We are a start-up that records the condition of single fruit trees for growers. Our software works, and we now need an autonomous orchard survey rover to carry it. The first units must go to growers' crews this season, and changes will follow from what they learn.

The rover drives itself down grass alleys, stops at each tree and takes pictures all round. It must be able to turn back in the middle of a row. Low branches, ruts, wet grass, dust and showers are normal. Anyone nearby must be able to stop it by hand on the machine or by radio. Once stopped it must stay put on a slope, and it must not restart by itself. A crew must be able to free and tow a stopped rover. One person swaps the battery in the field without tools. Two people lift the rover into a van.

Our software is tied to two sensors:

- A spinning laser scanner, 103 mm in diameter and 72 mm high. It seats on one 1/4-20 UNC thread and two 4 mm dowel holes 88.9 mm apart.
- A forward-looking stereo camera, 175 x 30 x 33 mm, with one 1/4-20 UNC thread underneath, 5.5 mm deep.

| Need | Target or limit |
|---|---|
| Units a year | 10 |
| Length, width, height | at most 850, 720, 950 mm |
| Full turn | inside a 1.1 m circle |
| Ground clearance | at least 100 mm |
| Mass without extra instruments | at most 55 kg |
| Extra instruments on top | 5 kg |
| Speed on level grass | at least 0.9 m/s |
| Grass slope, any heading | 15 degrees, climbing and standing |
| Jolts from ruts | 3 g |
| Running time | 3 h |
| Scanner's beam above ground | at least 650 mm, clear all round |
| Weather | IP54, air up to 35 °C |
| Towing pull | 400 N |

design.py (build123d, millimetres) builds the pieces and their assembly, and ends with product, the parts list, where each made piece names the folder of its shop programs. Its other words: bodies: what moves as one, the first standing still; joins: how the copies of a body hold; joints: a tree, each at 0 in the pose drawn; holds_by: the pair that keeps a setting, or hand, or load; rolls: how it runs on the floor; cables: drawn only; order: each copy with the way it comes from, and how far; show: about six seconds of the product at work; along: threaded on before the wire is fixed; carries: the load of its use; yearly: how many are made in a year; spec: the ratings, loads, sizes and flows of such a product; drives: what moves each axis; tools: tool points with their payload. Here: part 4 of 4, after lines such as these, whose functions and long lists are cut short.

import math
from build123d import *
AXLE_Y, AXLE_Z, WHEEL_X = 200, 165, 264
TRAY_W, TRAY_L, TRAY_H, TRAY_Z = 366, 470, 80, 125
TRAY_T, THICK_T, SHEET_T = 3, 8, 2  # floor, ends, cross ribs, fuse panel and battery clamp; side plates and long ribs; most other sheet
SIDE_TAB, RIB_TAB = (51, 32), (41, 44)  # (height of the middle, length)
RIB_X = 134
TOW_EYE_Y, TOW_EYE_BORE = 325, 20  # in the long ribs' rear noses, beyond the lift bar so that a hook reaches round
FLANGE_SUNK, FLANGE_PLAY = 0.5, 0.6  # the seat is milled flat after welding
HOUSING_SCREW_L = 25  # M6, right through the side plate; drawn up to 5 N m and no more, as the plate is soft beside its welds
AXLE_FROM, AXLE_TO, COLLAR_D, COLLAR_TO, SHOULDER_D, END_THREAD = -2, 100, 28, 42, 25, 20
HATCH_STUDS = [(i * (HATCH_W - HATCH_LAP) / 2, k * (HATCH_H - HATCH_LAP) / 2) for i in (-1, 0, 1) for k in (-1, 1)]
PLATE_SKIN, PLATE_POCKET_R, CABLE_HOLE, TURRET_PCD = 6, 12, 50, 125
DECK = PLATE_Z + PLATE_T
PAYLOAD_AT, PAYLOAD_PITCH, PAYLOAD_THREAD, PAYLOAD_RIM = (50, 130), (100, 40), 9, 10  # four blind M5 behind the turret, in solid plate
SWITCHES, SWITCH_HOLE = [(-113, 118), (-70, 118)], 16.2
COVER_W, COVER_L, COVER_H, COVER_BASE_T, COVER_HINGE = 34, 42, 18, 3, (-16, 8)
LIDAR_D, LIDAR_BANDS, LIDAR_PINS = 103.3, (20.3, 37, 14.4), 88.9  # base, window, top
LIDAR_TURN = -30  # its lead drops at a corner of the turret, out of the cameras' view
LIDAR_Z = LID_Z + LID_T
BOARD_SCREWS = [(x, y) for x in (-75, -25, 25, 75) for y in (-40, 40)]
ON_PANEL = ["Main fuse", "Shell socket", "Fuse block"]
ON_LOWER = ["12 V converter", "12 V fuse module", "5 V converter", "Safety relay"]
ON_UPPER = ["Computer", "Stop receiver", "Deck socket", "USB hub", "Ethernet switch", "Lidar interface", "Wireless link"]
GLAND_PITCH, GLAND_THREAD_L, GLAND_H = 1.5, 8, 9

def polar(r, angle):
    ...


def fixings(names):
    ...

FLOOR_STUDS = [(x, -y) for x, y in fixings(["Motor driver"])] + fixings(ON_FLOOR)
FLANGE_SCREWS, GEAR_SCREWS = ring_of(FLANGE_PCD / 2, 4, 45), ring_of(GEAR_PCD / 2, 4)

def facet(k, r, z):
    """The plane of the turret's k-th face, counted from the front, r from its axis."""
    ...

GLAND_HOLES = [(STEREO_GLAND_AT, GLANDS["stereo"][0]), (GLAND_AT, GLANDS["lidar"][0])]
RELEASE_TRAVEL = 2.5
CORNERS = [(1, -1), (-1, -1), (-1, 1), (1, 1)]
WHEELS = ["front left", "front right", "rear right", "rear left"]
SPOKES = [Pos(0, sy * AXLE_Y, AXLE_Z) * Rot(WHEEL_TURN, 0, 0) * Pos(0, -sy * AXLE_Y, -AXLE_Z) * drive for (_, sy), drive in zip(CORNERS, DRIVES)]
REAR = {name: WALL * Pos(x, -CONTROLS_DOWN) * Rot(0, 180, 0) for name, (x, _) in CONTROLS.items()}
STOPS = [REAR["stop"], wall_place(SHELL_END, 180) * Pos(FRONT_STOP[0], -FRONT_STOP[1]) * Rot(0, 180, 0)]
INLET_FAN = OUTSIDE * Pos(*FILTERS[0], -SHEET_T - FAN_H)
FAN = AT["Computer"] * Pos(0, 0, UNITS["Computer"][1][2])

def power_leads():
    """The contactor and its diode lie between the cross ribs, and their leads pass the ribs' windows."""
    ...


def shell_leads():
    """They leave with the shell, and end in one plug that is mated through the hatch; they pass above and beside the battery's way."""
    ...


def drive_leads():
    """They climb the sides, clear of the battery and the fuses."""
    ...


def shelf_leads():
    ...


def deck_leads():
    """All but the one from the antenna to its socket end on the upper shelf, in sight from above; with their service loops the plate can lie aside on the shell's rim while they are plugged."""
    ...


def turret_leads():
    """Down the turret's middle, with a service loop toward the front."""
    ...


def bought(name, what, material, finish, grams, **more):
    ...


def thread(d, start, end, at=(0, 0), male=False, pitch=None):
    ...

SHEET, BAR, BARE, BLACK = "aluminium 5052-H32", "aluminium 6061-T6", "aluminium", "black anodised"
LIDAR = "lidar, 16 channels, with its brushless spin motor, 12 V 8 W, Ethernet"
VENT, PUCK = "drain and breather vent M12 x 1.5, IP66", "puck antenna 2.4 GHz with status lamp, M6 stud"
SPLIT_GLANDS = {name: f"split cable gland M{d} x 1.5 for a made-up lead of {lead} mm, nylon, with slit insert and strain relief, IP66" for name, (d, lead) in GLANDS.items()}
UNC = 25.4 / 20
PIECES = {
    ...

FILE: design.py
    **bought("Lidar gland insert", SPLIT_GLANDS["lidar"], "rubber", "black rubber", 1.1), **bought("Lidar gland seal", SPLIT_GLANDS["lidar"], "rubber", "black rubber", 0.4),
    **bought("Window", "optical glass window 25 x 2", "glass", "clear", 2.5),
    **bought("Camera", "USB board camera 32 x 32, M12 lens, 5 V 1 W", "FR4", "black plastic", 16), **bought("Compass", "three-axis compass module, USB, 5 V", "FR4", "blue plastic", 4),
    **bought("Lidar base", LIDAR, "aluminium", BARE, 330, threads=[thread(6.35, 0, 8, pitch=UNC)]), **bought("Lidar window", LIDAR, "PC", "#0c0f0a plastic", 40),
    **bought("Lidar rotor", LIDAR, "aluminium", "black paint", 320), **bought("Lidar top", LIDAR, "aluminium", BARE, 140),
    **bought("Antenna", PUCK, "ASA", "#2c2c33 plastic", 45, threads=[thread(6, 0, -10, male=True)]), **bought("Antenna lamp", PUCK, "PC", "#2038e0 plastic", 1),

    **{name: {"bought": size, "finish": "stainless steel"} for name, size in {
        "Gearbox screw": "ISO4762 M5x12", "Housing screw": f"ISO4762 M6x{HOUSING_SCREW_L}", "End screw": "ISO4762 M8x25", "Wheel bolt": "ISO4017 M8x35", "Wheel nut": "ISO7040 M8",
        "Cradle screw": "ISO7380 M4x8", "Shelf screw": "ISO4762 M4x10", "Unit screw": "ISO4762 M3x8", "Board screw": "ISO4762 M3x8",
        "Fan screw": "ISO4762 M4x35", "Shell screw": "ISO7380 M6x16", "Panel screw": "ISO4762 M3x8", "Turret screw": "ISO4762 M5x16", "Lid screw": "ISO7380 M3x10",
        "Carrier screw": "TAPPING 2.9x9.5", "Camera screw": "TAPPING 2.2x6.5", "Window screw": "TAPPING 2.2x9.5", "Lidar dowel": "ISO2338 4x8",
        "Inlet screw": "ISO4762 M4x35", "Outlet screw": "ISO4762 M4x10", "Hatch nut": "DIN466 M4", "Hatch stud": "STUD M4x16", "Clamp nut": "DIN466 M4", "Clamp stud": "STUD M4x16", "Plate dowel": "ISO2338 4x16",
        "Post stud": "STUD M5x12", "Shell stud": "STUD M5x12", "Panel nut": "CLINCH M3", "Cradle nut": "CLINCH M4", "Shelf nut": "CLINCH M3", "Board standoff": "STANDOFF M3x8"}.items()},
    "Wheel washer": {"bought": "ISO7089 M8", "finish": "black zinc flake"}, "Turret insert": {"bought": "INSERT M5x10"}, "Lid insert": {"bought": "INSERT M3x6"}, "O-ring": {"bought": "ORING 56x1.5"},
    "Bearing inner ring": {"bought": "BEARING 6004"}, "Bearing outer ring": {"bought": "BEARING 6004"},
}
for name, threads in {
    "Drive side plate": [thread(6, -FLANGE_SUNK, -THICK_T, (s * AXLE_Y + x, AXLE_Z - TRAY_Z + y)) for s in (-1, 1) for x, y in FLANGE_SCREWS],
    "Top plate": [thread(d, 0, -PLATE_SKIN, place, pitch=GLAND_PITCH) for place, d in GLAND_HOLES],
    "Axle": [thread(8, AXLE_TO, AXLE_TO - END_THREAD)],
}.items():
    PIECES[name]["threads"] = threads


def names(piece, count, first=1):
    return [f"{piece}-{k}" for k in range(first, first + count)]


def one(*pieces, k=1):
    return [f"{piece}-{k}" for piece in pieces]


def put(what, way=None, travel=40):
    step = {"put": [what] if isinstance(what, str) else what}
    return step | {"from": [round(v, 5) for v in way], "travel": travel} if way else step


def reach_in(what, off):
    """Through the hatch and down behind its sill."""
    return put(what) | {"path": [[0, off, 0], [0, 0, 35], [0, 160, 0]]}


def group(name, *steps):
    return {"group": name, "steps": list(steps)}


def wheel_body(k):
    return [*one("Tyre", "Rim", "Hub", "Axle", "Seal spacer", "Hub key", "Gearbox key", "Gearbox shaft", "End washer", "End screw", "Bearing inner ring", "Inboard bearing inner ring", k=k),
            *[copy for piece in ("Wheel bolt", "Wheel washer", "Wheel nut") for copy in names(piece, 5, 5 * k - 4)]]


def drive_joins(k):
    return [*[[ring, f"Axle-{k}", "press"] for ring in one("Bearing inner ring", "Inboard bearing inner ring", k=k)],
            [f"Lip seal-{k}", f"Bearing housing-{k}", "press"], [f"Circlip-{k}", f"Bearing housing-{k}", "snap"],
            [f"Seal spacer-{k}", f"Axle-{k}", "glue"]]  # low-strength compound shuts the way under the seal's track


ABOVE, BELOW, FRONT, BACK = (0, 0, 1), (0, 0, -1), (0, -1, 0), (0, 1, 0)
OUTWARD, INWARD = [(sx, 0, 0) for sx, _ in CORNERS], [(-sx, 0, 0) for sx, _ in CORNERS]
KEYWARD = [tuple(Plane(place).x_dir) for place in SPOKES]
BEHIND, WITHIN = [tuple(Plane(REAR["stop"]).z_dir * s) for s in (1, -1)]
AHEAD, ASTERN = [tuple(Plane(STOPS[1]).z_dir * s) for s in (1, -1)]
FACING = [tuple(facet(k, 1, 0).z_dir) for k in range(6)]


def drive_steps(k):
    out, back = OUTWARD[k - 1], INWARD[k - 1]
    return [
        group(f"gearmotor {k}", put(one("Gearbox", "Motor", "Motor brake", "Motor encoder", "Gearbox shaft", k=k)), put(f"Gearbox key-{k}", KEYWARD[k - 1], 10),
              put(f"Motor flange-{k}", out), put(names("Gearbox screw", 4, 4 * k - 3), out), put(f"O-ring-{k}", back, 190)),
        put(f"@gearmotor {k}", out, 190),
        group(f"axle {k}", put(f"Axle-{k}"), put(one("Inboard bearing inner ring", "Inboard bearing outer ring", k=k), back), put(f"Bearing sleeve-{k}", out, 90),
              put(one("Bearing inner ring", "Bearing outer ring", k=k), out, 60)),
        group(f"housing {k}", put(f"Bearing housing-{k}"), put(f"Lip seal-{k}", out, 15), put(f"@axle {k}", back, 110), put(f"Circlip-{k}", back, 15),
              put(f"Seal spacer-{k}", out, 50), put(f"O-ring-{k + 4}", back, 15)),
        put(f"@housing {k}", out, 50), put(names("Housing screw", 4, 4 * k - 3), out),
    ]


def wheel_steps(k):
    out, back = OUTWARD[k - 1], INWARD[k - 1]
    return [
        put(f"Hub key-{k}", KEYWARD[k - 1], 10),
        group(f"wheel {k}", put(one("Rim", "Tyre", k=k)), put(f"Hub-{k}", back, 80), put(names("Wheel bolt", 5, 5 * k - 4), out, 100),
              put(names("Wheel washer", 5, 5 * k - 4), back), put(names("Wheel nut", 5, 5 * k - 4), back)),
        put(f"@wheel {k}", out, 90), put(f"End washer-{k}", out), put(f"End screw-{k}", out, 50),
    ]


def gland_steps(unit, turn):
    side = (*polar(1, turn + 90), 0)
    return [group(f"{unit} gland", put(f"{unit} gland half-1"), put(f"{unit} gland insert-1", side), put(f"{unit} gland half-2", side), put(f"{unit} gland seal-1", BELOW)),
            put(f"@{unit} gland", ABOVE)]


PANEL_FIXINGS, LOWER_FIXINGS, UPPER_FIXINGS = [len(fixings(units)) for units in (ON_PANEL, ON_LOWER, ON_UPPER)]
ORDER = [
    put("Tray floor-1"), put(names("Floor stud", len(FLOOR_STUDS)), ABOVE, 15), put(names("Drive side plate", 2), ABOVE, 90), put(names("Long rib", 2), ABOVE, 90),
    *[step for k, nuts in ((1, (1, 3)), (2, (2, 4))) for step in (
        group(f"cross rib {k}", put(f"Cross rib-{k}"), put([f"{piece}-{n}" for piece in ("Cradle nut", "Post stud") for n in nuts], BELOW, 15)), put(f"@cross rib {k}", ABOVE, 90))],
    group("panel", put("Fuse panel-1"), put(names("Panel nut", PANEL_FIXINGS) + names("Clamp stud", 2), FRONT, 20)), put("@panel", BACK, 170),
    put("Tray end-1", FRONT, 90), put("Tray end-2", BACK, 120), put("Lift bar-1", FRONT), put("Lift bar-2", BACK, 70),
    put(names("Shell pin", 2), ABOVE), put(names("Vent", 2), BELOW), put(names("Vent nut", 2), ABOVE, 90),
    *[step for k in range(1, 5) for step in drive_steps(k)],
    put(names("Driver heat sink", 2) + names("Motor driver", 2), ABOVE, 110), put(one("Contactor", "Bypass diode", "Inertial unit"), ABOVE, 110),
    put(names("Floor nut", len(FLOOR_STUDS)), ABOVE, 110),
    put(one(*ON_PANEL), BACK, 15), put(names("Panel screw", 2)) | {"path": [[0, 45, 0], [0, 0, 130]]}, put(names("Panel screw", PANEL_FIXINGS - 2, 3), BACK, 50),
    put(one("Main fuse lid", "Fuse block lid"), BACK, 20),
    group("cradle", put("Battery cradle-1"), put("Battery pad-1", BACK, 20)), put("@cradle", ABOVE, 90), put(names("Cradle screw", 4), ABOVE, 100),
    put(names("Shelf post", 4), ABOVE, 100), put(names("Shelf buffer", 4), ABOVE),
    group("lower tier", put("Lower shelf-1"), put(names("Shelf nut", LOWER_FIXINGS) + names("Board standoff", len(BOARD_SCREWS)), BELOW, 20), put(one(*ON_LOWER), ABOVE),
          put(names("Unit screw", LOWER_FIXINGS), ABOVE), put("Controller board-1", ABOVE), put(names("Board screw", len(BOARD_SCREWS)), ABOVE)),
    put("@lower tier", ABOVE), put(names("Shelf standoff", 4), ABOVE),
    group("upper tier", put("Upper shelf-1"), put(names("Shelf nut", UPPER_FIXINGS, LOWER_FIXINGS + 1), BELOW, 20), put(one(*ON_UPPER), ABOVE),
          put(names("Unit screw", UPPER_FIXINGS, LOWER_FIXINGS + 1), ABOVE, 60), put(one("Fan frame", "Fan rotor"), ABOVE), put("Fan guard-1", ABOVE), put(names("Fan screw", 4), ABOVE)),
    put("@upper tier", ABOVE), put(names("Shelf screw", 4), ABOVE),
    group("ledge", put("Shell ledge-1"), put(names("Shell stud", 6), ABOVE, 15)), group("front wall", put("Shell front-1"), put("Stop guard-1", AHEAD)), group("rear wall", put("Shell rear-1"), put(names("Hatch stud", len(HATCH_STUDS)), WITHIN, 20)),
    group("shell", put("Plate seat-1"), put("Shell side-1", (1, 0, 0)), put("Shell side-2", (-1, 0, 0)), put("@front wall", FRONT), put("@rear wall", BACK),
          put("@ledge", BELOW), put("Plate dowel-1", ABOVE), put("Tray gasket-1", BELOW), put(names("Shell post", 6), BELOW),
          put("Hatch gasket-1", BEHIND), put(names("Hatch spacer", len(HATCH_STUDS)), BEHIND),
          put(one("Stop button", "Stop head", "Stop seal"), BEHIND), put("Stop nut-1", WITHIN), put("Stop contacts-1", WITHIN),
          put(one("Stop button", "Stop head", "Stop seal", k=2), AHEAD), put("Stop nut-2", ASTERN), put("Stop contacts-2", ASTERN),
          put(one("Isolator", "Isolator spindle", "Isolator seal") + names("Isolator boot", 2), WITHIN, 50), put("Isolator nut-1", BEHIND), put("Isolator knob-1", BEHIND),
          put(one("Charge socket", "Charge socket seal"), WITHIN), put("Charge socket nut-1", BEHIND), put(one("Charge socket cap", "Charge socket tether"), BEHIND),
          put(one("Release button", "Release head", "Release seal"), BEHIND), put("Release nut-1", WITHIN),
          *[put(one("Filter frame", "Filter seal", "Filter mat", "Filter louvre", k=k), BEHIND) for k in (1, 2)],
          put(one("Inlet fan frame", "Inlet fan rotor"), WITHIN), put("Finger guard-1", WITHIN), put(names("Inlet screw", 4) + names("Outlet screw", 4), WITHIN)),
    put("@shell", ABOVE, 370), put(names("Shell seal ring", 6) + names("Shell seal lip", 6), BELOW), put(names("Shell screw", 6), BELOW),
    put("Plate gasket-1", ABOVE), put(names("Plate spacer", 6), ABOVE),
    group("cameras", put("Camera carrier-1"), *[step for k in range(6) for step in (put(f"Camera-{k + 1}", FACING[k]), put(names("Camera screw", 2, 2 * k + 1), FACING[k]))],
          put("Compass-1", FRONT), put(names("Camera screw", 2, 13), FRONT)),
    group("lidar", put("Turret lid-1"), put(one("Lidar dowel", "Diamond pin"), ABOVE),
          put(one("Lidar base", "Lidar window", "Lidar rotor", "Lidar top"), ABOVE),
          put(one("Sensor seal ring", "Sensor seal lip", k=2), BELOW), put("Sensor screw-1", BELOW)),
    group("turret", put("Turret-1"), put(names("Turret insert", 4), BELOW), put(names("Lid insert", 6), ABOVE), put("@cameras", ABOVE, 140), put(names("Carrier screw", 3), ABOVE, 140),
          *[step for k in range(6) for step in (*[put(copy, FACING[k]) for copy in one("Window", "Window frame", k=k + 1)], put(names("Window screw", 4, 4 * k + 1), FACING[k]))],
          put("Turret gasket-2", ABOVE), put("@lidar", ABOVE), put(names("Lid screw", 6), ABOVE)),
    group("deck", put("Top plate-1"), put("Turret gasket-1", ABOVE), put("@turret", ABOVE), put(names("Turret screw", 4), BELOW),
          *gland_steps("Stereo", 0), *gland_steps("Lidar", LIDAR_TURN),
          put(one("Stereo camera", "Stereo face") + names("Stereo lens", 2), ABOVE),
          put(one("Sensor seal ring", "Sensor seal lip"), BELOW), put("Stereo screw-1", BELOW),
          put(names("Deck switch", 2) + names("Switch cover", 2) + names("Switch seal", 2), ABOVE), put(names("Switch nut", 2), BELOW),
          put(one("Stop antenna base", "Stop antenna", "Stop antenna seal"), ABOVE), put("Stop antenna nut-1", BELOW),
          put(one("Antenna socket", "Antenna socket seal"), ABOVE), put("Antenna socket nut-1", BELOW), put("Antenna post-1", ABOVE), put(one("Antenna", "Antenna lamp"), ABOVE)),
    put("@deck", ABOVE), put(names("Plate seal ring", 6) + names("Plate seal lip", 6), ABOVE), put(names("Plate screw", 6), ABOVE),
    *[step for k in range(1, 5) for step in wheel_steps(k)],
    # The battery goes into the finished rover, and comes out the same way, without a tool
    put("Battery-1", BACK, 470), group("clamp", put("Battery clamp-1"), put("Battery pad-2", FRONT, 20)), reach_in("@clamp", 60), reach_in(names("Clamp nut", 2), 60),
    put("Hatch cover-1", BEHIND, 50), put(names("Hatch nut", len(HATCH_STUDS)), BEHIND),
]

SHELL_ENDS, SHELL_SIDES = one("Shell front", "Shell rear"), names("Shell side", 2)
JOINS = [
    # Screws in tapped metal are set in medium threadlocker, which also seals the drives' screw holes; it is not listed as a join
    # TIG. The side plates get their sealing fillets inside while the floor is still bare. The long ribs are then stitched from the middle of the tray,
    # and the cross ribs and the fuse panel from its open ends. The ends come last but for the lift bars, and are welded only from outside: their tabs are fused,
    # and sealing seams run across the underside and up both flanks. The shell has full seams, dressed flush.
    *[[a, "Tray floor-1", "weld"] for piece in ("Tray end", "Drive side plate", "Long rib", "Cross rib") for a in names(piece, 2)],
    *[[a, b, "weld"] for a in names("Tray end", 2) + names("Cross rib", 2) for b in names("Long rib", 2)],
    *[[a, b, "weld"] for a in names("Tray end", 2) for b in names("Drive side plate", 2)],
    *[["Fuse panel-1", b, "weld"] for b in ["Cross rib-2", *names("Long rib", 2)]],
    *[[a, b, "weld"] for a in names("Lift bar", 2) for b in names("Long rib", 2)], ["Stop guard-1", "Shell front-1", "weld"],
    *[[a, b, "weld"] for a in SHELL_ENDS for b in SHELL_SIDES], *[[a, b, "weld"] for a in SHELL_ENDS + SHELL_SIDES for b in one("Plate seat", "Shell ledge")],
    *[[a, "Tray floor-1", "weld"] for a in names("Floor stud", len(FLOOR_STUDS))],  # capacitor discharge
    *[[f"{piece}-{n}", f"Cross rib-{2 - n % 2}", "press"] for piece in ("Cradle nut", "Post stud") for n in range(1, 5)],
    *[[a, "Lower shelf-1", "press"] for a in names("Shelf nut", LOWER_FIXINGS) + names("Board standoff", len(BOARD_SCREWS))],
    *[[a, "Upper shelf-1", "press"] for a in names("Shelf nut", UPPER_FIXINGS, LOWER_FIXINGS + 1)],
    *[[a, "Turret-1", "press"] for a in names("Turret insert", 4) + names("Lid insert", 6)],  # knurled and melted in
    *[[a, "Turret lid-1", "press"] for a in one("Lidar dowel", "Diamond pin")],
    *[[a, "Fuse panel-1", "press"] for a in names("Panel nut", PANEL_FIXINGS) + names("Clamp stud", 2)], *[[f"Shell pin-{k}", f"Long rib-{k}", "press"] for k in (1, 2)],
    *[[a, "Shell ledge-1", "press"] for a in names("Shell stud", 6)], *[[a, "Shell rear-1", "press"] for a in names("Hatch stud", len(HATCH_STUDS))], ["Plate dowel-1", "Plate seat-1", "press"],
    *[join for k in range(1, 5) for join in drive_joins(k)],
    ["Tray gasket-1", "Shell ledge-1", "glue"], ["Hatch gasket-1", "Shell rear-1", "glue"],
    ["Battery pad-1", "Battery cradle-1", "glue"], ["Battery pad-2", "Battery clamp-1", "glue"],
    *[[f"Window-{k}", "Turret-1", "glue"] for k in range(1, 7)], ["Antenna post-1", "Top plate-1", "glue"],  # silicone round the panes, epoxy under the post
    ["Isolator knob-1", "Isolator spindle-1", "press"], *[[f"{unit} lid-1", f"{unit}-1", "snap"] for unit in ("Main fuse", "Fuse block")],
]


def hinge(name, at, axis, **more):
    return {"name": name, "type": "hinge", "on": "body", "moves": name, "at": list(at), "axis": list(axis), **more}


def travel(mm, seconds, turns):
    return {"move": {"roll": mm, "lidar": 360 * turns, "fan": 720 * turns, "inlet fan": 720 * turns}, "seconds": seconds}


product = {
    "name": "Orchard survey rover",
    "yearly": 10,
    "pieces": PIECES,
    "bodies": {"body": ["Tray floor-1"], **{name: wheel_body(k + 1) for k, name in enumerate(WHEELS)}, "lidar": ["Lidar rotor-1"], "fan": ["Fan rotor-1"], "inlet fan": ["Inlet fan rotor-1"],
               "stop button": ["Stop head-1"], "front stop button": ["Stop head-2"], "brake release": ["Release head-1"], "isolator": one("Isolator spindle", "Isolator knob"), "flap 1": ["Switch cover-1"], "flap 2": ["Switch cover-2"]},
    "joins": JOINS,
    "joints": [
        *[hinge(name, (sx * WHEEL_X, sy * AXLE_Y, AXLE_Z), (1, 0, 0)) for name, (sx, sy) in zip(WHEELS, CORNERS)],
        hinge("lidar", (0, 0, LIDAR_Z + LIDAR_BANDS[0]), ABOVE), hinge("fan", FAN.position, ABOVE), hinge("inlet fan", INLET_FAN.position, BEHIND),
        {"name": "stop button", "type": "slide", "on": "body", "moves": "stop button", "at": list(REAR["stop"].position), "axis": list(WITHIN), "range": [0, 5], "holds_by": ["Stop head-1", "Stop button-1"]},
        {"name": "front stop button", "type": "slide", "on": "body", "moves": "front stop button", "at": list(STOPS[1].position), "axis": list(ASTERN), "range": [0, 5], "holds_by": ["Stop head-2", "Stop button-2"]},
        {"name": "brake release", "type": "slide", "on": "body", "moves": "brake release", "at": list(REAR["release"].position), "axis": list(WITHIN), "range": [0, RELEASE_TRAVEL], "holds_by": "hand"},
        hinge("isolator", REAR["isolator"].position, BEHIND, range=[0, 90], holds_by=["Isolator spindle-1", "Isolator-1"]),
        *[hinge(f"flap {k + 1}", (x, y + COVER_HINGE[0], DECK + COVER_HINGE[1]), (1, 0, 0), range=[0, 120], holds_by="hand") for k, (x, y) in enumerate(SWITCHES)],
    ],
    "drives": [
        *[{"joint": name, "by": one("Gearbox", "Gearbox shaft", k=k + 1), "rated": 14, "peak": 25, "speed": 360, "brake": True} for k, name in enumerate(WHEELS)],
        {"joint": "lidar", "by": one("Lidar base", "Lidar rotor"), "rated": 0.02, "peak": 0.05, "speed": 7200},
    ],
    "rolls": {"along": [0, -1, 0], "wheels": [[name, f"Tyre-{k + 1}"] for k, name in enumerate(WHEELS)]},
    "tools": [{"on": "Top plate-1", "at": [*PAYLOAD_AT, DECK], "payload_kg": 5}],
    "carries": [{"on": ["Top plate-1"], "newtons": 50}],
    # Rails
    # 25.6 V, 70 A (58 A at most), on 10 mm2 cores: battery plug, main fuse, shell socket, isolator, and back; its return goes to the fuse block's negative bus.
    # The battery's plugs are pulled first for any work inside. What is live before that is shrouded, booted or under a lid, and the contactor and diode lie under the cradle.
    # The charge socket goes by the shell socket to the battery's own fused port, whose diode keeps it dead.
    # Pilot: the charger's plug bridges the charge socket's third pair, which holds the contactor open and the brakes set on the board, with no controller.
    # 25.6 V drives, 2 x 24 A peak, on 6 mm2 silicone cores: contactor, two dual drivers; each motor (6.5 A, 12 A peak) on a 3 x 1.5 mm2 lead, and its Hall sensors on five cores.
    # The bypass diode, on 6 mm2 too, returns braking current past the open contactor. The leads are sleeved where they pass the cross ribs' windows
    # The board charges the drivers through 22 ohm before it closes the contactor, and reads that rail, by a 0.25 mm2 core behind the fuse block's separate 2 A way.
    # 25.6 V auxiliary, 10 A, on a 6 mm2 silicone core to the fuse block: 12 V converter 7.5 A on 1 mm2, controller board 5 A and 5 V converter 2 A on 0.75 mm2, inlet fan 1 A on 0.25 mm2.
    # Stop: two channels, each through one contact of each stop button, in series, and one of the stop receiver, to the safety relay. It resets only by its deck switch, and only with the contactor's mirror contact shut.
    # 25.6 V safe, 1.5 A: the relay's first contact feeds precharge, contactor coil and the four brakes; its second breaks the drivers' run line.
    # 25.6 V release, 1.1 A: the release button while it is held, or 24 V from outside on the charge socket's second pair, lifts the brakes and holds the contactor open, with no controller.
    # 12 V, 10 A, on 1.5 mm2 to the fuse module: computer (and its fan) 4 A on 0.75 mm2; Ethernet switch, wireless link and lidar interface (and lidar) 1.5 A each on 0.5 mm2.
    # 5 V, 5 A, on 0.75 mm2: USB hub, for six cameras and the compass. The stereo camera takes power and data from the computer.
    # 5 V, 0.2 A, from the board: four encoders (six-core leads, shared with the brakes) and the inertial unit.
    # Both radios lie inside the metal shell, and reach their antennas by coaxial leads; the wireless link's also feeds the puck's lamp.
    # Commands go from the computer by USB to the board, and by serial leads to the drivers, which reply in turn through a diode each, and whose reported currents keep each motor's mean within its rating. The other deck switch starts the computer.
    "cables": power_leads() + shell_leads() + drive_leads() + shelf_leads() + deck_leads() + turret_leads(),
    "order": ORDER,
    "show": [travel(500, 1.5, 2), travel(500, 0.8, 4), travel(1040, 1.5, 6), travel(1040, 0.7, 8), travel(0, 2, 11)],
    "spec": {"size": [2 * WHEEL_X + 114, 2 * (AXLE_Y + AXLE_Z), 784], "grams": 45600,
             "volts": 25.6, "watts": 175, "run_hours": 3, "ip": 54,  # mean power and sealing are targets
             "loads": [{"on": "Long rib-1", "newtons": 400, "way": list(BACK), "at": [RIB_X, TOW_EYE_Y + TOW_EYE_BORE / 2, TRAY_Z + RIB_TAB[0]]}]},  # towed with its wheels locked
}
